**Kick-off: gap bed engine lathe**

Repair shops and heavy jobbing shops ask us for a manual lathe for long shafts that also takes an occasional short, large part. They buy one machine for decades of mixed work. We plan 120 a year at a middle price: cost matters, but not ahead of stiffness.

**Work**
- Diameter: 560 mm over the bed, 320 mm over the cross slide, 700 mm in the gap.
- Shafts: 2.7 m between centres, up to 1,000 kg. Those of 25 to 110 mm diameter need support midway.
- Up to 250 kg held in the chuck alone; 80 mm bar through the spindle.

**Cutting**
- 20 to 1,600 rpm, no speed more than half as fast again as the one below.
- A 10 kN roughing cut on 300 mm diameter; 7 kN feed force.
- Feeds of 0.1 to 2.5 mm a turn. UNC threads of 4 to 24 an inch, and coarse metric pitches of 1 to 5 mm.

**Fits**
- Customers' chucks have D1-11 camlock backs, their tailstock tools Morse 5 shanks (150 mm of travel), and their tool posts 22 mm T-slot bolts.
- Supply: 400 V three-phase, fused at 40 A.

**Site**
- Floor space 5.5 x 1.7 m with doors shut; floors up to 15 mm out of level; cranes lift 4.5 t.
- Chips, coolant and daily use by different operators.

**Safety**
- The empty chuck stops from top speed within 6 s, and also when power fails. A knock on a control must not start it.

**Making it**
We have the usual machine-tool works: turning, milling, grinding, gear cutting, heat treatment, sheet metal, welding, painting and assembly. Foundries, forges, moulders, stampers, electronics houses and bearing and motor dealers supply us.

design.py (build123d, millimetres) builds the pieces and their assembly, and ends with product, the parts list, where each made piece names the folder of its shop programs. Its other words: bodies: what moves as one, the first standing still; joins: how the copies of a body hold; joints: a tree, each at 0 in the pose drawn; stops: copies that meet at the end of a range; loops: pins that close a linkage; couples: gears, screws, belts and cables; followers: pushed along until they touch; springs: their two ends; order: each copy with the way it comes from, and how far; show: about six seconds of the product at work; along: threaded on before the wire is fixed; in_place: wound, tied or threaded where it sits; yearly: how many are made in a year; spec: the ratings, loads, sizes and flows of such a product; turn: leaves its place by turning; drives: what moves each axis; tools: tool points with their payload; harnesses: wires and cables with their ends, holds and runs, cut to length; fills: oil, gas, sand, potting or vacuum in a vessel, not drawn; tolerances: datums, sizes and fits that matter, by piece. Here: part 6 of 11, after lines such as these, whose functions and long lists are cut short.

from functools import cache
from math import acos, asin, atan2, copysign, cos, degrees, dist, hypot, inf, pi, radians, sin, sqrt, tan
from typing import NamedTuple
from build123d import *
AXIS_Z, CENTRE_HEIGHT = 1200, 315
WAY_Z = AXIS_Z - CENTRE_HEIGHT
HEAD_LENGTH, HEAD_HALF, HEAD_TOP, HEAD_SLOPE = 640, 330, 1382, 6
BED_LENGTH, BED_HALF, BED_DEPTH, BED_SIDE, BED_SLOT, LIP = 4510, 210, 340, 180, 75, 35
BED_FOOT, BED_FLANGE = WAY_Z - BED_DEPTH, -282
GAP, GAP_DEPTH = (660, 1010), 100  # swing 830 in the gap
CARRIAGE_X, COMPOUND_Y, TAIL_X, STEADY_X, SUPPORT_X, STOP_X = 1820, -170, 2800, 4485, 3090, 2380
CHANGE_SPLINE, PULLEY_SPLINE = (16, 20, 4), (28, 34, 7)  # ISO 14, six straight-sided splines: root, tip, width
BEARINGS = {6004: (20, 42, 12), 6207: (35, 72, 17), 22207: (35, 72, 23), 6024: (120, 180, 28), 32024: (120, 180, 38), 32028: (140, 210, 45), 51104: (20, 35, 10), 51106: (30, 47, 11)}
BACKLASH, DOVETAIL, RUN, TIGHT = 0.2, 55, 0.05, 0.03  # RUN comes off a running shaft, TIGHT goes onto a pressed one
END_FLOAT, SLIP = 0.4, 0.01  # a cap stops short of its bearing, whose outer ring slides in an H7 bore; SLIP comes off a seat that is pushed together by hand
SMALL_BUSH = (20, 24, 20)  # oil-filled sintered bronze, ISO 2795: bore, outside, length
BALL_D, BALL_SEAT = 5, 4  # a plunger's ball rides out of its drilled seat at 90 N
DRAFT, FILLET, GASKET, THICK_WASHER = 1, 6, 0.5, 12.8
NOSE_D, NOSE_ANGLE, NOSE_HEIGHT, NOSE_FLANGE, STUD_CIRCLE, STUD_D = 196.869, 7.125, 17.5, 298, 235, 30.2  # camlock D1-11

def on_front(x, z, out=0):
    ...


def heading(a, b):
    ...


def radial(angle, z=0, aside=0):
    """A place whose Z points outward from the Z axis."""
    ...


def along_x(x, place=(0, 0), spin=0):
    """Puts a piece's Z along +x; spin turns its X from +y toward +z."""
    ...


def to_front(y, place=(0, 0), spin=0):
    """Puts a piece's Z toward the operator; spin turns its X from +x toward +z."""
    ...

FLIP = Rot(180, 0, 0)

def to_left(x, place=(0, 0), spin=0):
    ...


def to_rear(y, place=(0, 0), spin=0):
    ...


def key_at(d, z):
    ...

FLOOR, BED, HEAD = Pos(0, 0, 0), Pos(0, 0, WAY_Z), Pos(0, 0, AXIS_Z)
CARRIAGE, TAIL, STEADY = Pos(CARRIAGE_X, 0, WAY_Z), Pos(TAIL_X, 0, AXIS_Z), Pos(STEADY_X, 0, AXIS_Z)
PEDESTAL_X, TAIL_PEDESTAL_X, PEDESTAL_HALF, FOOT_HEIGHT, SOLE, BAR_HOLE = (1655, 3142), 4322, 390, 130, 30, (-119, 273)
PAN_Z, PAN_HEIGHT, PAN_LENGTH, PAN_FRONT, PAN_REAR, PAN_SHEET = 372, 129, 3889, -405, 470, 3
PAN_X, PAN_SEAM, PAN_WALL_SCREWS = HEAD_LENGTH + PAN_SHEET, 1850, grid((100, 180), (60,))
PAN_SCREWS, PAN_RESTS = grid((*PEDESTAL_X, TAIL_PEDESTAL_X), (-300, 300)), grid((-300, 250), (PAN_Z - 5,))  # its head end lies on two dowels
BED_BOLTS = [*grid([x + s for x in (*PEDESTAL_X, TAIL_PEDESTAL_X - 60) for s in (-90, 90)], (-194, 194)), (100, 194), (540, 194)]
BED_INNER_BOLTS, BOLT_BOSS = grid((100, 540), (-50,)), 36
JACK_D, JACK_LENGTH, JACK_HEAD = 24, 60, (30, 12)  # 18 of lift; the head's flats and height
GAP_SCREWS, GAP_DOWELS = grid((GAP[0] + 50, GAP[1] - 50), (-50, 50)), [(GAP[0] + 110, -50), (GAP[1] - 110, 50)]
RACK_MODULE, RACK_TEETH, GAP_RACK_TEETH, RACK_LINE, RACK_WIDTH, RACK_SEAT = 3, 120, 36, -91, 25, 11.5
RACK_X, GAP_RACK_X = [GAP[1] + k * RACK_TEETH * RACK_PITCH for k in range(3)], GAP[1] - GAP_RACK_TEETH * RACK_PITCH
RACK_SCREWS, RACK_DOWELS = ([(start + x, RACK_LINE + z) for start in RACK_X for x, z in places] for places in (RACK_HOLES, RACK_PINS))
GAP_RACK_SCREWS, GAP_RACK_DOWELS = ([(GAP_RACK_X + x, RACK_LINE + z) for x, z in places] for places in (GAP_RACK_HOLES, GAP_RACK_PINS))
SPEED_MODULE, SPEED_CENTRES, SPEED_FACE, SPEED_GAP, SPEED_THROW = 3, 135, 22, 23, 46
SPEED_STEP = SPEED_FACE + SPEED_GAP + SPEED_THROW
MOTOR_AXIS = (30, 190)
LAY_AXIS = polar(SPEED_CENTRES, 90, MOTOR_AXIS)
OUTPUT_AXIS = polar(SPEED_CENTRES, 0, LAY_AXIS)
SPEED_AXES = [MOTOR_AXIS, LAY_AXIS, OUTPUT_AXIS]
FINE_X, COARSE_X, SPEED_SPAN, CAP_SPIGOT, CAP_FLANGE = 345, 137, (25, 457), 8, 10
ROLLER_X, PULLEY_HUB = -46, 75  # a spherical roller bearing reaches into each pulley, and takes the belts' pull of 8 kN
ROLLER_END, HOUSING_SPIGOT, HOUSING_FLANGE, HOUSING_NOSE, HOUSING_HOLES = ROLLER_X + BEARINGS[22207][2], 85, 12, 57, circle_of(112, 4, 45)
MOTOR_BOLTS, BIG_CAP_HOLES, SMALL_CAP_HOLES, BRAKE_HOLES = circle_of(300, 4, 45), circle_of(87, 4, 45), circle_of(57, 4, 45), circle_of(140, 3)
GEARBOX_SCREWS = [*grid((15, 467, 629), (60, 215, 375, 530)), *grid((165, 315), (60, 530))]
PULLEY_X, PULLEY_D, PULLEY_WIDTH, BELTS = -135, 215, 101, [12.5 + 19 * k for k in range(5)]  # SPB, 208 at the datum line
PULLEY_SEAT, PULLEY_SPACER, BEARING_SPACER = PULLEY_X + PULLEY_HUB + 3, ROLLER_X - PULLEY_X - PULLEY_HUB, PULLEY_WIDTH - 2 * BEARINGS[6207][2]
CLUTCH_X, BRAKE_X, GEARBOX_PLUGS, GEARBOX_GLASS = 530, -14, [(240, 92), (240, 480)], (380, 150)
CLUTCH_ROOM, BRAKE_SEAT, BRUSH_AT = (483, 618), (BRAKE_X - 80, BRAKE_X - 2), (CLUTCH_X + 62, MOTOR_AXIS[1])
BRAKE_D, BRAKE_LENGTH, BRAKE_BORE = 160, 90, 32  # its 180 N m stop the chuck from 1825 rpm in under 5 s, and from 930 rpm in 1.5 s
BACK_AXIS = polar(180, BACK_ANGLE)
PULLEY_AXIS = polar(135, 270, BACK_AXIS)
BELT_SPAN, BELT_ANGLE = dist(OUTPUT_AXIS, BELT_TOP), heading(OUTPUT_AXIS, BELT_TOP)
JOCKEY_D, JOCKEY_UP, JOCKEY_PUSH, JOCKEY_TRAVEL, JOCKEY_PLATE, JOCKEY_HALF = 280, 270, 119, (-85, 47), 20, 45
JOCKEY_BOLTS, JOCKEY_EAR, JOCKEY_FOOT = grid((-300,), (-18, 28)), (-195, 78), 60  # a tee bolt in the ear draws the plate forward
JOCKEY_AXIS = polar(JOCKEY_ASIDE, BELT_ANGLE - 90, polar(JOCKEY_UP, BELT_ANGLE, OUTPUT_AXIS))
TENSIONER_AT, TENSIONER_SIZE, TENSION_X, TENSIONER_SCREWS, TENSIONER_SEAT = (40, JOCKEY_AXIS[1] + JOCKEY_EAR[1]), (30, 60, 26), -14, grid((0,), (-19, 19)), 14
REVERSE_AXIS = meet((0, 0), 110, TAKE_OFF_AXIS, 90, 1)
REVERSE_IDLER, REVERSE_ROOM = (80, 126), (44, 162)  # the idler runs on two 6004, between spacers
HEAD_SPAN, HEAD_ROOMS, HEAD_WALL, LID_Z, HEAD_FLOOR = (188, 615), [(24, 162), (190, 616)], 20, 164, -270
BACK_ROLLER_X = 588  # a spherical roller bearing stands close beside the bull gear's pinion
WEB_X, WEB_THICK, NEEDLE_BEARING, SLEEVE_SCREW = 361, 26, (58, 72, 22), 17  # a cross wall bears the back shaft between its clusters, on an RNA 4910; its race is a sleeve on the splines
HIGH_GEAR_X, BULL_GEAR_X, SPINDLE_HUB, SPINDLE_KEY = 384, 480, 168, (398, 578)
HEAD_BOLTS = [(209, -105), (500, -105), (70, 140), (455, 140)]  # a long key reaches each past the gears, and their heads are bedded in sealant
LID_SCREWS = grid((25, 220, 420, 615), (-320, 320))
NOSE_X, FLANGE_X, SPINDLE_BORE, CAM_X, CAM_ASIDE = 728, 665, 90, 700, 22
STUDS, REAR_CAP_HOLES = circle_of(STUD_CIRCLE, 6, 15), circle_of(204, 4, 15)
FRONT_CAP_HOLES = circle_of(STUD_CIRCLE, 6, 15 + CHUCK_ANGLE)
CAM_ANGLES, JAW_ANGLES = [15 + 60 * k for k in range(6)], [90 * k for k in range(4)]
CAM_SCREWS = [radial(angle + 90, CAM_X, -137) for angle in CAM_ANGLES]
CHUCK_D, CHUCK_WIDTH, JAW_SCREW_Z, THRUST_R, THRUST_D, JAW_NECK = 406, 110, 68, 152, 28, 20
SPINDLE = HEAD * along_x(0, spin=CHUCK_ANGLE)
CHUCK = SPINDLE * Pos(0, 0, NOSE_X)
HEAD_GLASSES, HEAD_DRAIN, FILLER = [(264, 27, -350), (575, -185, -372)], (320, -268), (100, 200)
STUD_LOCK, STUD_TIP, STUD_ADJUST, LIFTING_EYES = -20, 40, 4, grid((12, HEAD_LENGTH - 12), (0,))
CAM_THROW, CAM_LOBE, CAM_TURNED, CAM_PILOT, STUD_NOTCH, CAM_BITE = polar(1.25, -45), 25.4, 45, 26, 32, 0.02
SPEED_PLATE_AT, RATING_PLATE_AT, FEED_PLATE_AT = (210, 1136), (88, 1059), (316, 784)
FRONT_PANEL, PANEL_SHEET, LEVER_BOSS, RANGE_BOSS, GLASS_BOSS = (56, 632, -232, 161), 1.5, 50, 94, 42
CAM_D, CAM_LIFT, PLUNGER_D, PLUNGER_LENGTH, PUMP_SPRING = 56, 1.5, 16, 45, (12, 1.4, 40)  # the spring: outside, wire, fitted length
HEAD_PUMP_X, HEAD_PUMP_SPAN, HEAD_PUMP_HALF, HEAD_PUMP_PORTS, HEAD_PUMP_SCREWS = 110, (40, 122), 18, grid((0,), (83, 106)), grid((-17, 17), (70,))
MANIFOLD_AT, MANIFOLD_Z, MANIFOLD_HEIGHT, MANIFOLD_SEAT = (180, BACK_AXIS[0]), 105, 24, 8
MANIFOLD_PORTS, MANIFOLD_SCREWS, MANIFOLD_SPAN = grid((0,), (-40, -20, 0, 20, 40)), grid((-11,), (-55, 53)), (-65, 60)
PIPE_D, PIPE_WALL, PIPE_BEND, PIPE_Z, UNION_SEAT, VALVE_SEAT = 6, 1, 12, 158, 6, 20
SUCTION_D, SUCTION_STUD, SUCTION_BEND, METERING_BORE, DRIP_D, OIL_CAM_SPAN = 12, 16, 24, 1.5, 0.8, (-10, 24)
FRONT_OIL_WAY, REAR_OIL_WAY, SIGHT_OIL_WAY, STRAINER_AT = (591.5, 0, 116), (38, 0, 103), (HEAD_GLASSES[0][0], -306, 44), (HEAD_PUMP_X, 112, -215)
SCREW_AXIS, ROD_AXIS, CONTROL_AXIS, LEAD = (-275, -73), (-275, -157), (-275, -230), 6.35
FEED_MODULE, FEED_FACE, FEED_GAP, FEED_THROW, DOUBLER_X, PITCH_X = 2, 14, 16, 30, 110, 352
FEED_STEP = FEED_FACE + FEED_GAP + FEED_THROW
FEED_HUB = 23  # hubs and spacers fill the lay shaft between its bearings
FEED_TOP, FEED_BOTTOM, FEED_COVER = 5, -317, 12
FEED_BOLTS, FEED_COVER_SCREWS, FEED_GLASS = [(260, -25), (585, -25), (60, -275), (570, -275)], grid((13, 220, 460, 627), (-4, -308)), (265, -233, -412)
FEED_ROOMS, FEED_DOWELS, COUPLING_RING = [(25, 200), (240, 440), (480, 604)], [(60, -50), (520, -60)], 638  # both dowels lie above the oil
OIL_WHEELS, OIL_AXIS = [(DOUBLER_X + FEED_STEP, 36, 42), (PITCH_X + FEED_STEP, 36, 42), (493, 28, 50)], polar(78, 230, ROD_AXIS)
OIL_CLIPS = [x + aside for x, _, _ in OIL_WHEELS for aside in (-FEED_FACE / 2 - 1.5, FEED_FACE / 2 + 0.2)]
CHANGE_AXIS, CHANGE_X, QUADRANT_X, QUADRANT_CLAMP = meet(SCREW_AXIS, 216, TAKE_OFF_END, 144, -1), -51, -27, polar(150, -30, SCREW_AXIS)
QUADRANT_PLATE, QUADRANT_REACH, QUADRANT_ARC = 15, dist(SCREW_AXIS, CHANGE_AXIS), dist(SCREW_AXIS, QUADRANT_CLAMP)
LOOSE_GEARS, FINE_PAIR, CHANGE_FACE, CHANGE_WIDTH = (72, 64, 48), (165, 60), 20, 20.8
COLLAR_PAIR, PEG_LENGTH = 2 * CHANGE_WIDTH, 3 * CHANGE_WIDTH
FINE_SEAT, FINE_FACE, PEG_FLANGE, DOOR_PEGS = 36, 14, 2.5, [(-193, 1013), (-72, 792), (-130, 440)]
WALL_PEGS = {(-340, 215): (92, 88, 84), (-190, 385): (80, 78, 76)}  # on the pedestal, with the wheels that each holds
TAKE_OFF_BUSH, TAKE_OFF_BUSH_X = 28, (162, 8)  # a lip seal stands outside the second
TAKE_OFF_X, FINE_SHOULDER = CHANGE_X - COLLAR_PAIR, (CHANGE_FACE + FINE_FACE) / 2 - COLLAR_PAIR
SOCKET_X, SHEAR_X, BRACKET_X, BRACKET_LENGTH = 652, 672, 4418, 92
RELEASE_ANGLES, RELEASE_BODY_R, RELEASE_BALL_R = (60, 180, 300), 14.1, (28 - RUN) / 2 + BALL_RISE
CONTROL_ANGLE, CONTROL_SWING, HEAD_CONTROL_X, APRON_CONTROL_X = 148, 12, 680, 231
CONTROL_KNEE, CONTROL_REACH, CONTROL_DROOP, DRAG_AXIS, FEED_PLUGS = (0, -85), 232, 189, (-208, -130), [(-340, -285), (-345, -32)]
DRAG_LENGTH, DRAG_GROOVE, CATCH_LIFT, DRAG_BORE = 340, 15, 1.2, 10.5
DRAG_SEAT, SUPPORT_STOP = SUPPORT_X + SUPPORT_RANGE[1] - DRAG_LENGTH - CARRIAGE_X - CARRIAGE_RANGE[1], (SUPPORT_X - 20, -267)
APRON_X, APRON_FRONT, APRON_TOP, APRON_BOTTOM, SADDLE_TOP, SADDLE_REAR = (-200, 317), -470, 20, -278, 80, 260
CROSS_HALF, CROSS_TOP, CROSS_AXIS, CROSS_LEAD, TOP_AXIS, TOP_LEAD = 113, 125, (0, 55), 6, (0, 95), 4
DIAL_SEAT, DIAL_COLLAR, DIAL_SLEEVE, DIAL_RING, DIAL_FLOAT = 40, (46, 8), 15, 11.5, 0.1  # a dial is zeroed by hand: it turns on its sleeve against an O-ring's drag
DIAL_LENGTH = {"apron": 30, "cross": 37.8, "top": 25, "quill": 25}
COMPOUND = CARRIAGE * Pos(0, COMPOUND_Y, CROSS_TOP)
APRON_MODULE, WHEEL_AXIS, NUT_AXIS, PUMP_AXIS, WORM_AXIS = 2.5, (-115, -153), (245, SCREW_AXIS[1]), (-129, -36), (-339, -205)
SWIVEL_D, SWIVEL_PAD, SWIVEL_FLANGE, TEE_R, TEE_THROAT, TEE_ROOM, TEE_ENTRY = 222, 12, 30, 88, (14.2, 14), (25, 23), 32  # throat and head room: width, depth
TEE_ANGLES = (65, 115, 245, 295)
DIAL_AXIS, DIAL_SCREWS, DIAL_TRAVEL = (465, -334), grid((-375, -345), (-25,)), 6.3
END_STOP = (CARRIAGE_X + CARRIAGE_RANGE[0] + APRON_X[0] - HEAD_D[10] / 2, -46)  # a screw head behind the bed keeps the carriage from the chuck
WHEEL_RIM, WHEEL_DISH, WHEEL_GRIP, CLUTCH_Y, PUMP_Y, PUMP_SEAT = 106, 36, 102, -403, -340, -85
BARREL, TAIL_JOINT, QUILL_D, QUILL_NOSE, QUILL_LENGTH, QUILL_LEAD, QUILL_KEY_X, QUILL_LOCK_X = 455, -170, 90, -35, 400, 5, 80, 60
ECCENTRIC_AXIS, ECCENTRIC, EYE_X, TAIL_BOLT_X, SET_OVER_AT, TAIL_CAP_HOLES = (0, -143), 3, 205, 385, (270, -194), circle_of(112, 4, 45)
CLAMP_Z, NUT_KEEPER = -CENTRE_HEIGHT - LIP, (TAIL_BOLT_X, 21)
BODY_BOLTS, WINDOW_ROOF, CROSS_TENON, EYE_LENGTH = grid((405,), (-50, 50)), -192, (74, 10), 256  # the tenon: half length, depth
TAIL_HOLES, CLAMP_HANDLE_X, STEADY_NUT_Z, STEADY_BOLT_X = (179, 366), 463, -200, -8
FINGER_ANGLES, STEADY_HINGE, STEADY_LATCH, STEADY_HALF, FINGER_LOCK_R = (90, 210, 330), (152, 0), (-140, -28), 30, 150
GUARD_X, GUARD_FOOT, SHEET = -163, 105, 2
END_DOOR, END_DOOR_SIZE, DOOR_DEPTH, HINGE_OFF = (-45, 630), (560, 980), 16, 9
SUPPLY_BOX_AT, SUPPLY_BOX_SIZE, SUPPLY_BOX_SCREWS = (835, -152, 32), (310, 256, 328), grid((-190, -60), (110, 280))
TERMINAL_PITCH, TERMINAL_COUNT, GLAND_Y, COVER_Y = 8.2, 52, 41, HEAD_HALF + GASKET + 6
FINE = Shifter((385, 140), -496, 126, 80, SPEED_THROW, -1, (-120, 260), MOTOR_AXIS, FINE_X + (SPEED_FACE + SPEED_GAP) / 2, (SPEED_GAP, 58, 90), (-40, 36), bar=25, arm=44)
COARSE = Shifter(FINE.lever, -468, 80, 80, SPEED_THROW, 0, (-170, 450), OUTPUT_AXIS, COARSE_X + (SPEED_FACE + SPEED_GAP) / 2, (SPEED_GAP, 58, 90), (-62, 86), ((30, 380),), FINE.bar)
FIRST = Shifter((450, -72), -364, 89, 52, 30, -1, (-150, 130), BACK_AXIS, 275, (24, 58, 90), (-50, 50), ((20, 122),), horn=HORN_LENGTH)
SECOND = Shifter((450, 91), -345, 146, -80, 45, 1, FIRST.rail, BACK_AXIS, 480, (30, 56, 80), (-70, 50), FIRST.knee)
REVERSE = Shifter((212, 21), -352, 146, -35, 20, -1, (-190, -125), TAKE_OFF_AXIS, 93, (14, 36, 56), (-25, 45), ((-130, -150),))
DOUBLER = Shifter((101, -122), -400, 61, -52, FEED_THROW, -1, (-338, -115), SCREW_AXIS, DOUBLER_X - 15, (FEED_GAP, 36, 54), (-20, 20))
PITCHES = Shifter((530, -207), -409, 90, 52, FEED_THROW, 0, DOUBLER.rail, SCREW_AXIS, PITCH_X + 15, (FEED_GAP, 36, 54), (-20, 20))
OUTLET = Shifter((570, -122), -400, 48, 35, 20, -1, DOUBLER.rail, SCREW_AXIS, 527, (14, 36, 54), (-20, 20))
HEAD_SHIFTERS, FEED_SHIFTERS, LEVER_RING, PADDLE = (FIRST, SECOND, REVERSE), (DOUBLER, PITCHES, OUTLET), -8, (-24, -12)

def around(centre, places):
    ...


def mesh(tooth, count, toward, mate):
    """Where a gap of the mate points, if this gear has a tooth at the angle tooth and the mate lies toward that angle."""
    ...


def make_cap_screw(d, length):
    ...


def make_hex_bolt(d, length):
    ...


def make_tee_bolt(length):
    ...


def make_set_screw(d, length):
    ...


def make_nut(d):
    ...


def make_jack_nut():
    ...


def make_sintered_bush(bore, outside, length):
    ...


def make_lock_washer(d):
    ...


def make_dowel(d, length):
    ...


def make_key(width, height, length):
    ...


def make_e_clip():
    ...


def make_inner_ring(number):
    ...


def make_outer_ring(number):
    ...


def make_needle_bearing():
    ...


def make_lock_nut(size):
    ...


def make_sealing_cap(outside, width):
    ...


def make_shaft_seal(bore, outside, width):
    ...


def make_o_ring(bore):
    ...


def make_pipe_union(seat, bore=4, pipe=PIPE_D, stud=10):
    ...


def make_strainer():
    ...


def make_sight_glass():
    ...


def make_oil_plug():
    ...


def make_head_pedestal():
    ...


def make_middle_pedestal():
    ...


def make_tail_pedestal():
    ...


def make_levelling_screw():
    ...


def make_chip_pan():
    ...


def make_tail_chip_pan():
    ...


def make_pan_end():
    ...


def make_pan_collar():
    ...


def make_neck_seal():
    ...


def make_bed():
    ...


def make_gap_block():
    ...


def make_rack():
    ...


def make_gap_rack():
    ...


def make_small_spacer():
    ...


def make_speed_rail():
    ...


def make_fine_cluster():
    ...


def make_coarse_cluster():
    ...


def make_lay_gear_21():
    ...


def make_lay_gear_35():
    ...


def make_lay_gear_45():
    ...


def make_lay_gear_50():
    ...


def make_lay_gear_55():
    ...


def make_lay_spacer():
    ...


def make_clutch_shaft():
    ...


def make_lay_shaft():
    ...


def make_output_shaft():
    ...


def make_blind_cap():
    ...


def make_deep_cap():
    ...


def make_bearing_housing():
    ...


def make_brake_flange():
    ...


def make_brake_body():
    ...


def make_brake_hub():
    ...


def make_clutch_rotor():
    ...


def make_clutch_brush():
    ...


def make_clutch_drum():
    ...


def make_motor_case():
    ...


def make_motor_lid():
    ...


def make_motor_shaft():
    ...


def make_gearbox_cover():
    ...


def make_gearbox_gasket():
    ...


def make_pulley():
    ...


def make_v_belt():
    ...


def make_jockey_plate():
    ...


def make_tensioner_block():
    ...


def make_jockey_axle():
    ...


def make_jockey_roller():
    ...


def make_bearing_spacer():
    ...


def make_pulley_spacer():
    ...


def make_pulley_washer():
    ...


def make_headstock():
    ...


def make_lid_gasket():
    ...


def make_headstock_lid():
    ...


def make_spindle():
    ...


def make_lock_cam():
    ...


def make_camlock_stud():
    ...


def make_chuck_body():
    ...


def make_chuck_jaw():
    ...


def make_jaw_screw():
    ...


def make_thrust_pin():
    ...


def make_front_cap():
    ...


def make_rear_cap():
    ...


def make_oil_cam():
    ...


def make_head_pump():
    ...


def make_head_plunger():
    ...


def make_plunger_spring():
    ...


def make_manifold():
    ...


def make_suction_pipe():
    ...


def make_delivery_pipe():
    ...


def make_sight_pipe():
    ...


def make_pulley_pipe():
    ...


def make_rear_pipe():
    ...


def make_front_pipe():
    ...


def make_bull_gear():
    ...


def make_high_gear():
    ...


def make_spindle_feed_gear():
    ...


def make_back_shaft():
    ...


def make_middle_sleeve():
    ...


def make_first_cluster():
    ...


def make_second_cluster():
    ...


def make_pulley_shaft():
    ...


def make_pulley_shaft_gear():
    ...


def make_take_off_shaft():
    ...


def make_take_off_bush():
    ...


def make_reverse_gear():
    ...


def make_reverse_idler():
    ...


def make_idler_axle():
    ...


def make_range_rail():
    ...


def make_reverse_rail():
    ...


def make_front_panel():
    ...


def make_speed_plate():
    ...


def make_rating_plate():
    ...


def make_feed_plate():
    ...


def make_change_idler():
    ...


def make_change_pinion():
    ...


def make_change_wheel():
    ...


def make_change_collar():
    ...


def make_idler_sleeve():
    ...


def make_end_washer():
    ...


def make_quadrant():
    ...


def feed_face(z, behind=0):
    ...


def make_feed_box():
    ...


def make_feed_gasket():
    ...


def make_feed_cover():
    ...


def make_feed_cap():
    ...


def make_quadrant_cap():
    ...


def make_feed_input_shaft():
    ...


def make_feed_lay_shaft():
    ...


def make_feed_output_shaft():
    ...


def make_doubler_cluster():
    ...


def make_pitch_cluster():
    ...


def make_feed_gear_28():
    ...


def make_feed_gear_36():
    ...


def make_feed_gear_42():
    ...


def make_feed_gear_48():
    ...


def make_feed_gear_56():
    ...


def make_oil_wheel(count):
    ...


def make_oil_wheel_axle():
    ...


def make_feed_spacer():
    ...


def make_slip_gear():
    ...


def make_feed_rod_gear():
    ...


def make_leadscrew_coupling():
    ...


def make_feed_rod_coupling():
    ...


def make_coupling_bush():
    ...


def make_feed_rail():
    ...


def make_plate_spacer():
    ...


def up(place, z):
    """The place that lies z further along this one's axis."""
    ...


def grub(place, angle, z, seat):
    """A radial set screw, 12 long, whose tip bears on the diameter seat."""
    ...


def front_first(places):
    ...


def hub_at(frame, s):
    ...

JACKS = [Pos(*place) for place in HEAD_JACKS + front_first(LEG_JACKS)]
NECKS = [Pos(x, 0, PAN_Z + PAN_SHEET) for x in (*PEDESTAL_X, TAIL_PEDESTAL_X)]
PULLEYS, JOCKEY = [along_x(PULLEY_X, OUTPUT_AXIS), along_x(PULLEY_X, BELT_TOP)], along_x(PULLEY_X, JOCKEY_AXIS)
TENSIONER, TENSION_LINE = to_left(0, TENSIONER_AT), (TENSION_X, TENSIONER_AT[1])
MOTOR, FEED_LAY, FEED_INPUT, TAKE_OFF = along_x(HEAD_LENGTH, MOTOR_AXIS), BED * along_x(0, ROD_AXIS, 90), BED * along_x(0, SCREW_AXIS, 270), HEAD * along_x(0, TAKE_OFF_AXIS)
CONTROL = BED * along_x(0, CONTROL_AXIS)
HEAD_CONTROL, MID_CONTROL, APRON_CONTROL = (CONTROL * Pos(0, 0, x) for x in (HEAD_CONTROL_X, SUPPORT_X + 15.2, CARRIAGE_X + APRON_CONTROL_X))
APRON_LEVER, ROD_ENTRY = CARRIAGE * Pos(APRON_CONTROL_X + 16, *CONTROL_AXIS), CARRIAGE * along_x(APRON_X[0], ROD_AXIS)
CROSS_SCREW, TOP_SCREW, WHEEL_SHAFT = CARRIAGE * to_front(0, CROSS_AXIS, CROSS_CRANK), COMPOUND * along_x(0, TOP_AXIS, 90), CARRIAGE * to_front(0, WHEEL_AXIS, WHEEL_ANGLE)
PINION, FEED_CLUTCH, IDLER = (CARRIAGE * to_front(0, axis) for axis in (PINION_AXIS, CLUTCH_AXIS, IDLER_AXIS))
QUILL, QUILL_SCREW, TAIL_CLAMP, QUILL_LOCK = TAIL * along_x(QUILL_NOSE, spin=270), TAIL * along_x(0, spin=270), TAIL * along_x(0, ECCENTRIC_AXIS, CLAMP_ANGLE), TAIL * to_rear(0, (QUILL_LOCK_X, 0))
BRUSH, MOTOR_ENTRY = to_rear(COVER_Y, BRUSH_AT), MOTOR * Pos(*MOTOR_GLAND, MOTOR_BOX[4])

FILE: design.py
HEAD_PUMP, MANIFOLD = HEAD * Pos(HEAD_PUMP_X, *PULLEY_AXIS), HEAD * Pos(*MANIFOLD_AT, MANIFOLD_Z)
OIL_CAM, HEAD_PLUNGER, BRAKE_END = HEAD * along_x(HEAD_PUMP_X, PULLEY_AXIS, 90), HEAD_PUMP * to_rear(CAM_D / 2), along_x(BRAKE_SEAT[0], MOTOR_AXIS)
LEVERS = [hub_at(frame, s) for frame, shifters in ((FLOOR, [FINE]), (HEAD, HEAD_SHIFTERS), (BED, FEED_SHIFTERS)) for s in shifters]
SPEED_LEVERS, HEAD_LEVERS, FEED_LEVERS = [(FLOOR, COARSE), (FLOOR, FINE)], [(HEAD, s) for s in (REVERSE, FIRST, SECOND)], [(BED, s) for s in FEED_SHIFTERS]
ALL_LEVERS = SPEED_LEVERS + HEAD_LEVERS + FEED_LEVERS
CLIPS = [frame * along_x(x, s.rail, spin) for (frame, s), spin in zip(ALL_LEVERS[2:], (270, 270, 270, 0, 0, 0)) for x in s.clips]
CLIPS += [BED * along_x(x, OIL_AXIS) for x in OIL_CLIPS]
CLUTCH_SHAFT, LAY_SHAFT, OUTPUT_SHAFT = (along_x(0, axis) for axis in SPEED_AXES)
PULLEY_SHAFT, BACK_SHAFT, BRAKE = HEAD * along_x(0, PULLEY_AXIS), HEAD * along_x(0, BACK_AXIS), to_left(BRAKE_X, MOTOR_AXIS)
BIG_WIDTH, SMALL_WIDTH = BEARINGS[6207][2], BEARINGS[6004][2]
BIG_BEARINGS = [
    *[along_x(SPEED_SPAN[1], axis) for axis in SPEED_AXES],
    *[up(shaft, CAP_SPIGOT) for shaft in (CLUTCH_SHAFT, LAY_SHAFT)],
    *[up(shaft, HEAD_SPAN[0] - BIG_WIDTH) for shaft in (PULLEY_SHAFT, BACK_SHAFT)],
    up(PULLEY_SHAFT, HEAD_SPAN[1]),
    *[up(JOCKEY, z) for z in (0, PULLEY_WIDTH - BIG_WIDTH)],
]
ROLLER_BEARINGS = [up(OUTPUT_SHAFT, ROLLER_X), up(PULLEY_SHAFT, ROLLER_X), up(BACK_SHAFT, BACK_ROLLER_X)]
SMALL_BEARINGS = [up(shaft, x) for pair in ((202, 442), (226, 466), (CAP_SPIGOT, CAP_SPIGOT)) for shaft, x in zip((FEED_INPUT, FEED_LAY), pair)]
SMALL_BEARINGS += [HEAD * along_x(x, REVERSE_AXIS) for x in (REVERSE_IDLER[0], REVERSE_IDLER[1] - SMALL_WIDTH)]
BIG_CAPS = [CLUTCH_SHAFT * FLIP, LAY_SHAFT * FLIP, up(PULLEY_SHAFT, HEAD_LENGTH), up(BACK_SHAFT, HEAD_LENGTH)]
HOUSINGS = [OUTPUT_SHAFT * FLIP, PULLEY_SHAFT * FLIP]
SHAFT_ENDS, CHANGE_ENDS = [place * FLIP for place in (*PULLEYS, JOCKEY, BRAKE_END)], [up(TAKE_OFF, TAKE_OFF_X) * FLIP, up(FEED_INPUT, CHANGE_X) * FLIP]
WHEEL_PEG, COMPOUND_PEG, METRIC_PEG = (along_x(GUARD_X - DOOR_DEPTH + PEG_FLANGE, place) for place in DOOR_PEGS)
THREAD_PEGS = [to_left(-PEG_FLANGE, place) for place in WALL_PEGS]
ON_PEG = {count: up(peg, k * CHANGE_WIDTH) for peg, counts in zip([WHEEL_PEG, *THREAD_PEGS], [LOOSE_GEARS, *WALL_PEGS.values()]) for k, count in enumerate(counts)}
PEG_ENDS = [up(WHEEL_PEG, PEG_LENGTH), *[up(peg, COLLAR_PAIR + CHANGE_FACE) for peg in (COMPOUND_PEG, METRIC_PEG)], *[up(peg, PEG_LENGTH) for peg in THREAD_PEGS]]
FINE_GEAR, METRIC_GEAR = (Pos(0, 0, (CHANGE_SPLINE[0] - SMALL_BUSH[0]) / 2) * up(peg, COLLAR_PAIR) for peg in (COMPOUND_PEG, METRIC_PEG))
DIPPERS = [BED * along_x(x, OIL_AXIS, mesh(90 + 180 / mate, mate, heading(ROD_AXIS, OIL_AXIS), count)) for x, count, mate in OIL_WHEELS]
RELEASES = [FEED_LAY * radial(angle, SHEAR_X) for angle in RELEASE_ANGLES]
FRONT_BEARING, MIDDLE_BEARING, HIGH_GEAR = up(SPINDLE, HEAD_LENGTH - BEARINGS[32028][2]), up(SPINDLE, HEAD_ROOMS[0][1]), up(SPINDLE, HIGH_GEAR_X)
CAMLOCK_STUDS, LID, KEEP_PLATES = [CHUCK * Rot(0, 0, angle) * Pos(STUD_CIRCLE / 2, 0, 0) for angle in CAM_ANGLES], up(HEAD, LID_Z), up(CARRIAGE, -LIP - RUN)
APRON_DIAL, CROSS_DIAL, TOP_DIAL, QUILL_DIAL = DIALS = up(WHEEL_SHAFT, 492.2), up(CROSS_SCREW, 506), up(TOP_SCREW, 285), up(QUILL_SCREW, BARREL + 15)
DIAL_SLEEVES = [up(place, length - DIAL_SLEEVE) for place, length in zip(DIALS, DIAL_LENGTH.values())]
*HANDWHEELS, BALL_CRANK, TOP_CRANK = (up(DIAL_SLEEVES[k], DIAL_SLEEVE) for k in (0, 3, 1, 2))
WHEEL_ENDS = [up(HANDWHEELS[0], 40), up(BALL_CRANK, 30), up(HANDWHEELS[1], 40)]
GRIPS = [HANDWHEELS[0] * Pos(WHEEL_GRIP, 0, WHEEL_DISH + 12), BALL_CRANK * Pos(62, 0, 30), HANDWHEELS[1] * Pos(WHEEL_GRIP, 0, WHEEL_DISH + 12)]
WHEEL_CARRIER, CROSS_BRACKET, TOP_PLATE = CARRIAGE * to_front(APRON_FRONT - 10, WHEEL_AXIS), CARRIAGE * to_front(APRON_FRONT, CROSS_AXIS), COMPOUND * along_x(275, TOP_AXIS)
SLEEVE_GEAR, PINION_COLLAR, CONTROL_COLLAR, THREAD_DIAL = CARRIAGE * along_x(150, ROD_AXIS, 90), up(PINION, 322.1), up(MID_CONTROL, -61.4), CARRIAGE * Pos(*DIAL_AXIS, 34)
CONTROL_HANDLES = [HEAD_CONTROL * radial(CONTROL_ANGLE - 5, 16), MID_CONTROL * radial(CONTROL_ANGLE + 8, 16)]
CONTROL_KNOBS = [*[up(place, 228) for place in CONTROL_HANDLES], up(APRON_LEVER * along_x(0, CONTROL_KNEE) * radial(CONTROL_DROOP), CONTROL_REACH)]
END_BRACKET, BED_STOP, CHANGE_IDLER, LEVER_NUT = BED * Pos(BRACKET_X, 0, 0), BED * Pos(STOP_X, 0, 0), BED * along_x(CHANGE_X, CHANGE_AXIS), TAIL * Pos(TAIL_BOLT_X, 0, -250)
CATCHES = [CARRIAGE * Pos(DRAG_SEAT + DRAG_GROOVE, *DRAG_AXIS) * turn * Pos(0, 0, 5 - CATCH_LIFT + BALL_D / 2) for turn in (Location(), FLIP)]
IDLER_END = up(CHANGE_IDLER, -COLLAR_PAIR - 0.2) * FLIP
TEE_BOLTS = [COMPOUND * Rot(0, 0, angle) * Pos(TEE_R, 0, 0) for angle in TEE_ANGLES]
BODY_FIXINGS = [TAIL * Pos(x, y, WINDOW_ROOF) * FLIP for x, y in BODY_BOLTS]
CLAMP_PLATES = [frame * Pos(x, 0, CLAMP_Z) for frame, x in ((TAIL, EYE_X), (TAIL, TAIL_BOLT_X), (STEADY, STEADY_BOLT_X))]
JAWS = [(k, CHUCK * radial(angle, JAW_SCREW_Z)) for k, angle in enumerate(JAW_ANGLES, 1)]
FINGERS = [(k, STEADY * along_x(0) * radial(angle)) for k, angle in enumerate(FINGER_ANGLES, 1)]
BOX_FIXINGS, BOX_LID_SIDE = around(SUPPLY_BOX_AT[1:], SUPPLY_BOX_SCREWS), SUPPLY_BOX_SIZE[0] / 2 + SHEET

if __name__ == "__main__":
    assembly = Compound(children=[
        # pedestals, pan and bed
        FLOOR * make_head_pedestal(),  # Head pedestal-1
        *[Pos(x, 0, 0) * make_middle_pedestal() for x in PEDESTAL_X],  # Middle pedestal
        Pos(TAIL_PEDESTAL_X, 0, 0) * make_tail_pedestal(),  # Tail pedestal-1
        *[up(place, JACK_LENGTH) * make_levelling_screw() for place in JACKS],  # Levelling screw
        *[up(place, SOLE) * make_jack_nut() for place in JACKS],  # Thin nut M24
        Pos(PAN_X, 0, PAN_Z) * make_chip_pan(),  # Chip pan-1
        Pos(PAN_X, 0, PAN_Z) * make_tail_chip_pan(),  # Tail chip pan-1
        Pos(HEAD_LENGTH, 0, PAN_Z) * make_pan_end(),  # Pan end-1
        Pos(PAN_X + PAN_LENGTH, 0, PAN_Z) * make_pan_end(),  # Pan end-2
        *[place * Rot(0, 0, angle) * make_pan_collar() for place in NECKS for angle in (0, 180)],  # Pan collar
        *[place * make_neck_seal() for place in NECKS],  # Neck seal
        *[Pos(x, y, PAN_Z + PAN_SHEET) * make_cap_screw(8, 16) for x, y in PAN_SCREWS],  # Cap screw M8x16
        *[along_x(HEAD_LENGTH - 12, place) * make_dowel(10, 24) for place in PAN_RESTS],  # Dowel 10x24
        BED * make_bed(),  # Bed-1
        *[BED * Pos(x, y, BED_FLANGE - 20) * make_cap_screw(16, 60) for x, y in front_first(BED_BOLTS)],  # Cap screw M16x60
        *[BED * Pos(x, y, BOLT_BOSS - BED_DEPTH) * make_cap_screw(16, 60) for x, y in BED_INNER_BOLTS],  # Cap screw M16x60
        BED * Pos(GAP[0], 0, 0) * make_gap_block(),  # Gap block-1
        *[BED * Pos(x, y, 25 - GAP_DEPTH) * make_cap_screw(16, 60) for x, y in GAP_SCREWS],  # Cap screw M16x60
        *[BED * Pos(x, y, -GAP_DEPTH - 32) * make_dowel(12, 60) for x, y in GAP_DOWELS],  # Dowel 12x60
        BED * to_rear(BED_SIDE, END_STOP) * make_cap_screw(10, 30),  # Cap screw M10x30-1
        BED * Pos(GAP_RACK_X, -BED_SIDE, RACK_LINE) * make_gap_rack(),  # Gap rack-1
        *[BED * Pos(x, -BED_SIDE, RACK_LINE) * make_rack() for x in RACK_X],  # Rack
        *[BED * to_front(-BED_SIDE - RACK_SEAT, place) * make_cap_screw(8, 25) for place in GAP_RACK_SCREWS + RACK_SCREWS],  # Cap screw M8x25
        *[BED * to_front(12 - BED_SIDE, place) * make_dowel(10, 24) for place in GAP_RACK_DOWELS + RACK_DOWELS],  # Dowel 10x24
        # motor, clutch, brake and nine-speed gearbox
        MOTOR * make_motor_case(),  # Motor case-1
        MOTOR * make_motor_shaft(),  # Motor shaft-1
        MOTOR * make_motor_lid(),  # Motor lid-1
        *[MOTOR * Pos(x, y, 15) * make_hex_bolt(16, 40) for x, y in sorted(MOTOR_BOLTS)],  # Hex bolt M16x40
        CLUTCH_SHAFT * make_clutch_shaft(),  # Clutch shaft-1
        up(CLUTCH_SHAFT, CLUTCH_X) * make_clutch_rotor(),  # Clutch rotor-1
        up(CLUTCH_SHAFT, CLUTCH_X) * make_clutch_drum(),  # Clutch drum-1
        CLUTCH_SHAFT * key_at(35, CLUTCH_X - 42) * make_key(10, 8, 36),  # Key 10x8x36-1
        grub(CLUTCH_SHAFT, 90, CLUTCH_X - 30, 35) * make_set_screw(8, 12),  # Set screw M8x12-1
        BRUSH * make_clutch_brush(),  # Clutch brush-1
        BRAKE * make_brake_body(),  # Brake body-1
        BRAKE * make_brake_hub(),  # Brake hub-1
        *[CLUTCH_SHAFT * key_at(BRAKE_BORE, BRAKE_SEAT[0] + x) * make_key(10, 8, 36) for x in (3, 39)],  # Key 10x8x36
        *[BRAKE * Pos(x, y, BRAKE_LENGTH) * make_cap_screw(8, 120) for x, y in BRAKE_HOLES],  # Cap screw M8x120
        along_x(FINE_X + FINE.chosen * FINE.throw, MOTOR_AXIS, 90) * make_fine_cluster(),  # Fine cluster-1
        LAY_SHAFT * make_lay_shaft(),  # Lay shaft-1
        to_left(COARSE_X - SPEED_STEP, LAY_AXIS) * make_lay_gear_50(),  # Lay gear 50-1
        up(LAY_SHAFT, COARSE_X) * make_lay_gear_21(),  # Lay gear 21-1
        up(LAY_SHAFT, COARSE_X + SPEED_STEP) * make_lay_gear_35(),  # Lay gear 35-1
        along_x(FINE_X - SPEED_STEP, LAY_AXIS, 270) * make_lay_gear_55(),  # Lay gear 55-1
        along_x(FINE_X, LAY_AXIS, 270) * make_lay_gear_45(),  # Lay gear 45-1
        along_x(FINE_X + SPEED_STEP, LAY_AXIS, 270) * make_lay_gear_50(),  # Lay gear 50-2
        *[up(LAY_SHAFT, x + step + SPEED_FACE / 2) * make_lay_spacer() for x in (COARSE_X, FINE_X) for step in (-SPEED_STEP, 0)],  # Lay spacer
        OUTPUT_SHAFT * make_output_shaft(),  # Output shaft-1
        along_x(COARSE_X + COARSE.chosen * COARSE.throw, OUTPUT_AXIS, 180) * make_coarse_cluster(),  # Coarse cluster-1
        Pos(0, HEAD_HALF, 0) * make_gearbox_gasket(),  # Gearbox gasket-1
        Pos(0, HEAD_HALF + GASKET, 0) * make_gearbox_cover(),  # Gearbox cover-1
        *[to_rear(COVER_Y, place) * make_cap_screw(8, 25) for place in GEARBOX_SCREWS],  # Cap screw M8x25
        *[to_rear(COVER_Y, place) * make_oil_plug() for place in GEARBOX_PLUGS],  # Oil plug
        to_rear(COVER_Y, GEARBOX_GLASS) * make_sight_glass(),  # Sight glass-1
        # bearings, caps and seals of the main drive
        *[place * make_outer_ring(6207) for place in BIG_BEARINGS],  # Outer ring 6207
        *[place * make_inner_ring(6207) for place in BIG_BEARINGS],  # Inner ring 6207
        *[place * make_outer_ring(22207) for place in ROLLER_BEARINGS],  # Outer ring 22207
        *[place * make_inner_ring(22207) for place in ROLLER_BEARINGS],  # Inner ring 22207
        BIG_CAPS[0] * make_brake_flange(),  # Brake flange-1
        *[place * make_blind_cap() for place in BIG_CAPS[1:3]],  # Blind cap
        BIG_CAPS[3] * make_deep_cap(),  # Deep cap-1
        *[place * make_bearing_housing() for place in HOUSINGS],  # Bearing housing
        *[place * Pos(x, y, HOUSING_FLANGE) * make_cap_screw(8, 25) for place in HOUSINGS for x, y in HOUSING_HOLES],  # Cap screw M8x25
        *[place * Pos(x, y, 4) * make_cap_screw(6, 16) for place in BIG_CAPS for x, y in BIG_CAP_HOLES],  # Cap screw M6x16
        *[place * make_shaft_seal(35, 52, 8) for place in (up(CLUTCH_SHAFT, BRAKE_X), to_left(CLUTCH_ROOM[0], MOTOR_AXIS))],  # Shaft seal 35x52x8
        *[to_left(CLUTCH_ROOM[0], axis) * make_sealing_cap(52, 8) for axis in (LAY_AXIS, OUTPUT_AXIS)],  # Sealing cap 52x8
        *[up(shaft, -HOUSING_NOSE) * make_shaft_seal(45, 62, 8) for shaft in (OUTPUT_SHAFT, PULLEY_SHAFT)],  # Shaft seal 45x62x8
        # belt drive
        *[place * make_pulley() for place in PULLEYS],  # Pulley
        *[up(place, PULLEY_HUB) * make_pulley_spacer() for place in PULLEYS],  # Pulley spacer
        *[to_left(PULLEY_X + x, OUTPUT_AXIS, BELT_ANGLE + 90) * make_v_belt() for x in BELTS],  # V belt
        along_x(-JOCKEY_PLATE, JOCKEY_AXIS) * make_jockey_plate(),  # Jockey plate-1
        along_x(0, JOCKEY_AXIS) * make_jockey_axle(),  # Jockey axle-1
        JOCKEY * make_jockey_roller(),  # Jockey roller-1
        up(JOCKEY, BIG_WIDTH) * make_bearing_spacer(),  # Bearing spacer-1
        *[to_left(-JOCKEY_PLATE, place) * make_lock_washer(12) for place in around(JOCKEY_AXIS, JOCKEY_BOLTS)],  # Lock washer M12
        *[to_left(-JOCKEY_PLATE - 2.5, place) * make_hex_bolt(12, 40) for place in around(JOCKEY_AXIS, JOCKEY_BOLTS)],  # Hex bolt M12x40
        TENSIONER * make_tensioner_block(),  # Tensioner block-1
        *[TENSIONER * Pos(x, y, TENSIONER_SEAT) * make_cap_screw(10, 30) for x, y in TENSIONER_SCREWS],  # Cap screw M10x30
        to_front(JOCKEY_AXIS[0] + JOCKEY_EAR[0] + 10, TENSION_LINE) * make_tee_bolt(100),  # Tee bolt M12x100-1
        to_front(TENSIONER_AT[0] - TENSIONER_SIZE[0] / 2, TENSION_LINE) * make_nut(12),  # Nut M12-1
        *[place * make_pulley_washer() for place in SHAFT_ENDS],  # Pulley washer
        *[up(place, 7) * make_lock_washer(12) for place in SHAFT_ENDS],  # Lock washer M12
        *[up(place, 9.5) * make_hex_bolt(12, 40) for place in SHAFT_ENDS],  # Hex bolt M12x40
        # headstock
        HEAD * make_headstock(),  # Headstock-1
        *[HEAD * Pos(x, y, HEAD_FLOOR) * make_cap_screw(20, 80) for x, y in HEAD_BOLTS],  # Cap screw M20x80
        PULLEY_SHAFT * make_pulley_shaft(),  # Pulley shaft-1
        up(PULLEY_SHAFT, HEAD_SPAN[0]) * make_pulley_shaft_gear(),  # Pulley shaft gear-1
        BACK_SHAFT * make_back_shaft(),  # Back shaft-1
        up(BACK_SHAFT, WEB_X) * make_middle_sleeve(),  # Middle sleeve-1
        up(BACK_SHAFT, WEB_X) * make_needle_bearing(),  # Needle bearing-1
        up(BACK_SHAFT, FIRST.x) * make_first_cluster(),  # First cluster-1
        up(BACK_SHAFT, SECOND.x) * make_second_cluster(),  # Second cluster-1
        SPINDLE * make_spindle(),  # Spindle-1
        FRONT_BEARING * make_outer_ring(32028),  # Outer ring 32028-1
        FRONT_BEARING * make_inner_ring(32028),  # Inner ring 32028-1
        MIDDLE_BEARING * make_outer_ring(6024),  # Outer ring 6024-1
        MIDDLE_BEARING * make_inner_ring(6024),  # Inner ring 6024-1
        SPINDLE * make_outer_ring(32024),  # Outer ring 32024-1
        SPINDLE * make_inner_ring(32024),  # Inner ring 32024-1
        SPINDLE * FLIP * make_lock_nut(24),  # Lock nut KMFE24-1
        HIGH_GEAR * make_high_gear(),  # High gear-1
        up(SPINDLE, BULL_GEAR_X) * make_bull_gear(),  # Bull gear-1
        SPINDLE * key_at(130, SPINDLE_KEY[0]) * make_key(32, 18, 180),  # Key 32x18x180-1
        HIGH_GEAR * FLIP * make_lock_nut(26),  # Lock nut KMFE26-1
        up(SPINDLE, 48) * make_spindle_feed_gear(),  # Spindle feed gear-1
        grub(SPINDLE, 0, 144, 116) * make_set_screw(8, 12),  # Set screw M8x12-2
        HEAD * along_x(HEAD_LENGTH) * make_front_cap(),  # Front cap-1
        *[HEAD * along_x(HEAD_LENGTH + 10, place) * make_cap_screw(8, 25) for place in FRONT_CAP_HOLES],  # Cap screw M8x25
        HEAD * along_x(0) * make_rear_cap(),  # Rear cap-1
        *[HEAD * to_left(-10, place) * make_cap_screw(8, 25) for place in REAR_CAP_HOLES],  # Cap screw M8x25
        TAKE_OFF * make_take_off_shaft(),  # Take off shaft-1

        *[up(TAKE_OFF, x) * make_take_off_bush() for x in TAKE_OFF_BUSH_X],  # Take off bush
        up(TAKE_OFF, REVERSE.x) * make_reverse_gear(),  # Reverse gear-1
        HEAD * along_x(0, REVERSE_AXIS) * make_reverse_idler(),  # Reverse idler-1
        HEAD * along_x(0, REVERSE_AXIS) * make_idler_axle(),  # Idler axle-1
        *[HEAD * along_x(x, REVERSE_AXIS) * make_small_spacer() for x in (REVERSE_ROOM[0] + END_FLOAT / 2, REVERSE_IDLER[1])],  # Small spacer
        up(LID, -GASKET) * make_lid_gasket(),  # Lid gasket-1
        LID * make_headstock_lid(),  # Headstock lid-1
        *[LID * Pos(x, y, 9) * make_cap_screw(8, 25) for x, y in LID_SCREWS],  # Cap screw M8x25
        on_front(0, AXIS_Z) * make_front_panel(),  # Front panel-1
        on_front(*SPEED_PLATE_AT, PANEL_SHEET) * make_speed_plate(),  # Speed plate-1
        on_front(*RATING_PLATE_AT, PANEL_SHEET) * make_rating_plate(),  # Rating plate-1
        # headstock oil
        *[HEAD * to_front(y, (x, z)) * make_sight_glass() for x, z, y in HEAD_GLASSES],  # Sight glass
        *[place * make_oil_plug() for place in (HEAD * to_rear(205, HEAD_DRAIN), Pos(*FILLER, HEAD_TOP))],  # Oil plug
        OIL_CAM * make_oil_cam(),  # Oil cam-1
        up(PULLEY_SHAFT, ROLLER_END) * make_bearing_spacer(),  # Bearing spacer-2
        up(PULLEY_SHAFT, ROLLER_END + BEARING_SPACER) * make_pulley_spacer(),  # Pulley spacer-3
        grub(OIL_CAM, 0, 17, 31) * make_set_screw(8, 12),  # Set screw M8x12-3
        HEAD_PUMP * make_head_pump(),  # Head pump-1
        HEAD_PLUNGER * make_head_plunger(),  # Head plunger-1
        up(HEAD_PLUNGER, PLUNGER_LENGTH) * make_plunger_spring(),  # Plunger spring-1
        HEAD_PUMP * Pos(*HEAD_PUMP_PORTS[0], HEAD_PUMP_HALF) * make_pipe_union(VALVE_SEAT, SUCTION_D - 2 * PIPE_WALL, SUCTION_D, SUCTION_STUD),  # Suction valve-1
        HEAD_PUMP * Pos(*HEAD_PUMP_PORTS[1], HEAD_PUMP_HALF) * make_pipe_union(VALVE_SEAT),  # Delivery valve-1
        *[HEAD_PUMP * Pos(x, y, HEAD_PUMP_HALF) * make_cap_screw(6, 45) for x, y in HEAD_PUMP_SCREWS],  # Cap screw M6x45
        MANIFOLD * make_manifold(),  # Manifold-1
        MANIFOLD * to_rear(MANIFOLD_SPAN[1], (0, 6)) * make_set_screw(8, 12),  # Set screw M8x12-4
        *[MANIFOLD * Pos(x, y, MANIFOLD_HEIGHT) * make_pipe_union(UNION_SEAT) for x, y in MANIFOLD_PORTS],  # Pipe union
        *[MANIFOLD * Pos(x, y, MANIFOLD_SEAT) * make_cap_screw(6, 16) for x, y in MANIFOLD_SCREWS],  # Cap screw M6x16
        HEAD * Pos(*STRAINER_AT) * make_strainer(),  # Strainer-1
        HEAD * make_suction_pipe(),  # Suction pipe-1
        HEAD * make_delivery_pipe(),  # Delivery pipe-1
        HEAD * make_sight_pipe(),  # Sight pipe-1
        HEAD * make_rear_pipe(),  # Rear pipe-1
        HEAD * make_front_pipe(),  # Front pipe-1
        HEAD * make_pulley_pipe(),  # Pulley pipe-1
        # four-jaw chuck
        CHUCK * make_chuck_body(),  # Chuck body-1
        *[place * make_camlock_stud() for place in CAMLOCK_STUDS],  # Camlock stud
        *[place * Pos(0, STUD_LOCK, 10) * FLIP * make_cap_screw(8, 16) for place in CAMLOCK_STUDS],  # Cap screw M8x16
        *[SPINDLE * radial(angle, CAM_X, CAM_ASIDE) * Rot(0, 0, CAM_TURNED) * make_lock_cam() for angle in CAM_ANGLES],  # Lock cam
        *[SPINDLE * up(place, CAM_ASIDE + 23) * make_set_screw(6, 12) for place in CAM_SCREWS],  # Set screw M6x12
        *[place * make_jaw_screw() for _, place in JAWS],  # Jaw screw
        *[CHUCK * Rot(0, 0, angle) * Pos(THRUST_R, 0, 0) * make_thrust_pin() for angle in JAW_ANGLES],  # Thrust pin
        *[up(CHUCK, CHUCK_WIDTH) * Rot(0, 0, angle) * make_chuck_jaw() for angle in JAW_ANGLES],  # Chuck jaw
        # change gears
        BED * along_x(QUADRANT_X, SCREW_AXIS) * make_quadrant(),  # Quadrant-1
        BED * to_left(0, QUADRANT_CLAMP) * make_plate_spacer(),  # Plate spacer-1
        BED * to_left(QUADRANT_X, QUADRANT_CLAMP) * make_hex_bolt(12, 40),  # Hex bolt M12x40-7
        up(TAKE_OFF, CHANGE_X) * make_change_pinion(),  # Change pinion-1
        up(FEED_INPUT, CHANGE_X) * make_change_wheel(),  # Change wheel-1
        *[up(TAKE_OFF, CHANGE_X + k * CHANGE_WIDTH) * make_change_collar() for k in (1, -1, -2)],  # Change collar
        *[place * make_end_washer() for place in CHANGE_ENDS],  # End washer
        *[up(place, 4) * make_cap_screw(8, 16) for place in CHANGE_ENDS],  # Cap screw M8x16
        CHANGE_IDLER * make_change_idler(),  # Change idler-1
        CHANGE_IDLER * make_sintered_bush(*SMALL_BUSH),  # Bush 20x24x20-1
        CHANGE_IDLER * make_idler_sleeve(),  # Idler sleeve-1
        *[up(CHANGE_IDLER, k * CHANGE_WIDTH - 0.2) * make_change_collar() for k in (-1, -2)],  # Change collar
        BED * to_left(QUADRANT_X + QUADRANT_PLATE, CHANGE_AXIS) * make_tee_bolt(100),  # Tee bolt M12x100-2
        IDLER_END * make_pulley_washer(),  # Pulley washer-5
        up(IDLER_END, 7) * make_nut(12),  # Nut M12-2
        # feed box
        BED * make_feed_box(),  # Feed box-1
        *[BED * to_front(-BED_SIDE - 14, place) * make_hex_bolt(12, 40) for place in FEED_BOLTS],  # Hex bolt M12x40
        *[BED * to_front(12 - BED_SIDE, place) * make_dowel(10, 24) for place in FEED_DOWELS],  # Dowel 10x24
        *[place * make_outer_ring(6004) for place in SMALL_BEARINGS],  # Outer ring 6004
        *[place * make_inner_ring(6004) for place in SMALL_BEARINGS],  # Inner ring 6004
        FEED_INPUT * make_feed_input_shaft(),  # Feed input shaft-1
        up(FEED_INPUT, DOUBLER_X + DOUBLER.chosen * DOUBLER.throw) * make_doubler_cluster(),  # Doubler cluster-1
        FEED_LAY * make_feed_lay_shaft(),  # Feed lay shaft-1
        *[up(FEED_LAY, x + FEED_STEP) * make_feed_gear_42() for x in (PITCH_X, DOUBLER_X)],  # Feed gear 42
        up(FEED_LAY, PITCH_X) * make_feed_gear_36(),  # Feed gear 36-1
        up(FEED_LAY, PITCH_X - FEED_STEP) * make_feed_gear_48(),  # Feed gear 48-1
        up(FEED_LAY, DOUBLER_X) * make_feed_gear_28(),  # Feed gear 28-1
        up(FEED_LAY, DOUBLER_X - FEED_STEP) * make_feed_gear_56(),  # Feed gear 56-1
        *[up(FEED_LAY, x + step + FEED_FACE / 2) * make_feed_spacer() for x in (PITCH_X, DOUBLER_X) for step in (0, -FEED_STEP)],  # Feed spacer
        up(FEED_LAY, DOUBLER_X + FEED_STEP + FEED_FACE / 2 + FEED_HUB) * make_feed_spacer(),  # Feed spacer-5
        FEED_INPUT * make_feed_output_shaft(),  # Feed output shaft-1
        up(FEED_INPUT, PITCH_X + PITCHES.chosen * PITCHES.throw) * make_pitch_cluster(),  # Pitch cluster-1
        up(FEED_INPUT, OUTLET.x) * make_slip_gear(),  # Slip gear-1
        up(SMALL_BEARINGS[3], SMALL_WIDTH) * make_feed_rod_gear(),  # Feed rod gear-1
        *[place * make_oil_wheel(36) for place in DIPPERS[:2]],  # Oil wheel 36
        DIPPERS[2] * make_oil_wheel(28),  # Oil wheel 28-1
        BED * along_x(0, OIL_AXIS) * make_oil_wheel_axle(),  # Oil wheel axle-1
        FEED_INPUT * make_leadscrew_coupling(),  # Leadscrew coupling-1
        FEED_LAY * make_feed_rod_coupling(),  # Feed rod coupling-1
        *[up(shaft, HEAD_LENGTH) * make_coupling_bush() for shaft in (FEED_INPUT, FEED_LAY)],  # Coupling bush
        *[up(shaft, COUPLING_RING) * make_o_ring(36) for shaft in (FEED_INPUT, FEED_LAY)],  # O-ring 36x2
        BED * to_left(0, SCREW_AXIS) * make_quadrant_cap(),  # Quadrant cap-1
        BED * to_left(0, ROD_AXIS) * make_feed_cap(),  # Feed cap-1
        *[BED * to_left(-4, place) * make_cap_screw(6, 16) for axis in (SCREW_AXIS, ROD_AXIS) for place in around(axis, SMALL_CAP_HOLES)],  # Cap screw M6x16
        *[place * make_shaft_seal(20, 30, 7) for place in (up(FEED_INPUT, QUADRANT_X + 1), CONTROL, up(CONTROL, HEAD_LENGTH) * FLIP, TAKE_OFF)],  # Shaft seal 20x30x7
        *[BED * to_left(0, place) * make_oil_plug() for place in FEED_PLUGS],  # Oil plug
        Pos(0, FEED_COVER + GASKET, 0) * on_front(0, WAY_Z) * make_feed_gasket(),  # Feed gasket-1
        BED * make_feed_cover(),  # Feed cover-1
        *[BED * to_front(feed_face(z, 6)[0], (x, z)) * make_cap_screw(6, 16) for x, z in FEED_COVER_SCREWS],  # Cap screw M6x16
        BED * to_front(FEED_GLASS[2], FEED_GLASS[:2]) * make_sight_glass(),  # Sight glass-4
        on_front(*FEED_PLATE_AT) * make_feed_plate(),  # Feed plate-1
        # gear shifting in gearbox, headstock and feed box
        along_x(0, COARSE.rail) * make_speed_rail(),  # Speed rail-1
        along_x(0, FINE.rail) * make_speed_rail(),  # Speed rail-2
        HEAD * along_x(0, REVERSE.rail) * make_reverse_rail(),  # Reverse rail-1
        HEAD * along_x(0, FIRST.rail) * make_range_rail(),  # Range rail-1
        BED * along_x(0, DOUBLER.rail) * make_feed_rail(),  # Feed rail-1
        *[place * make_e_clip() for place in CLIPS],  # E-clip 12
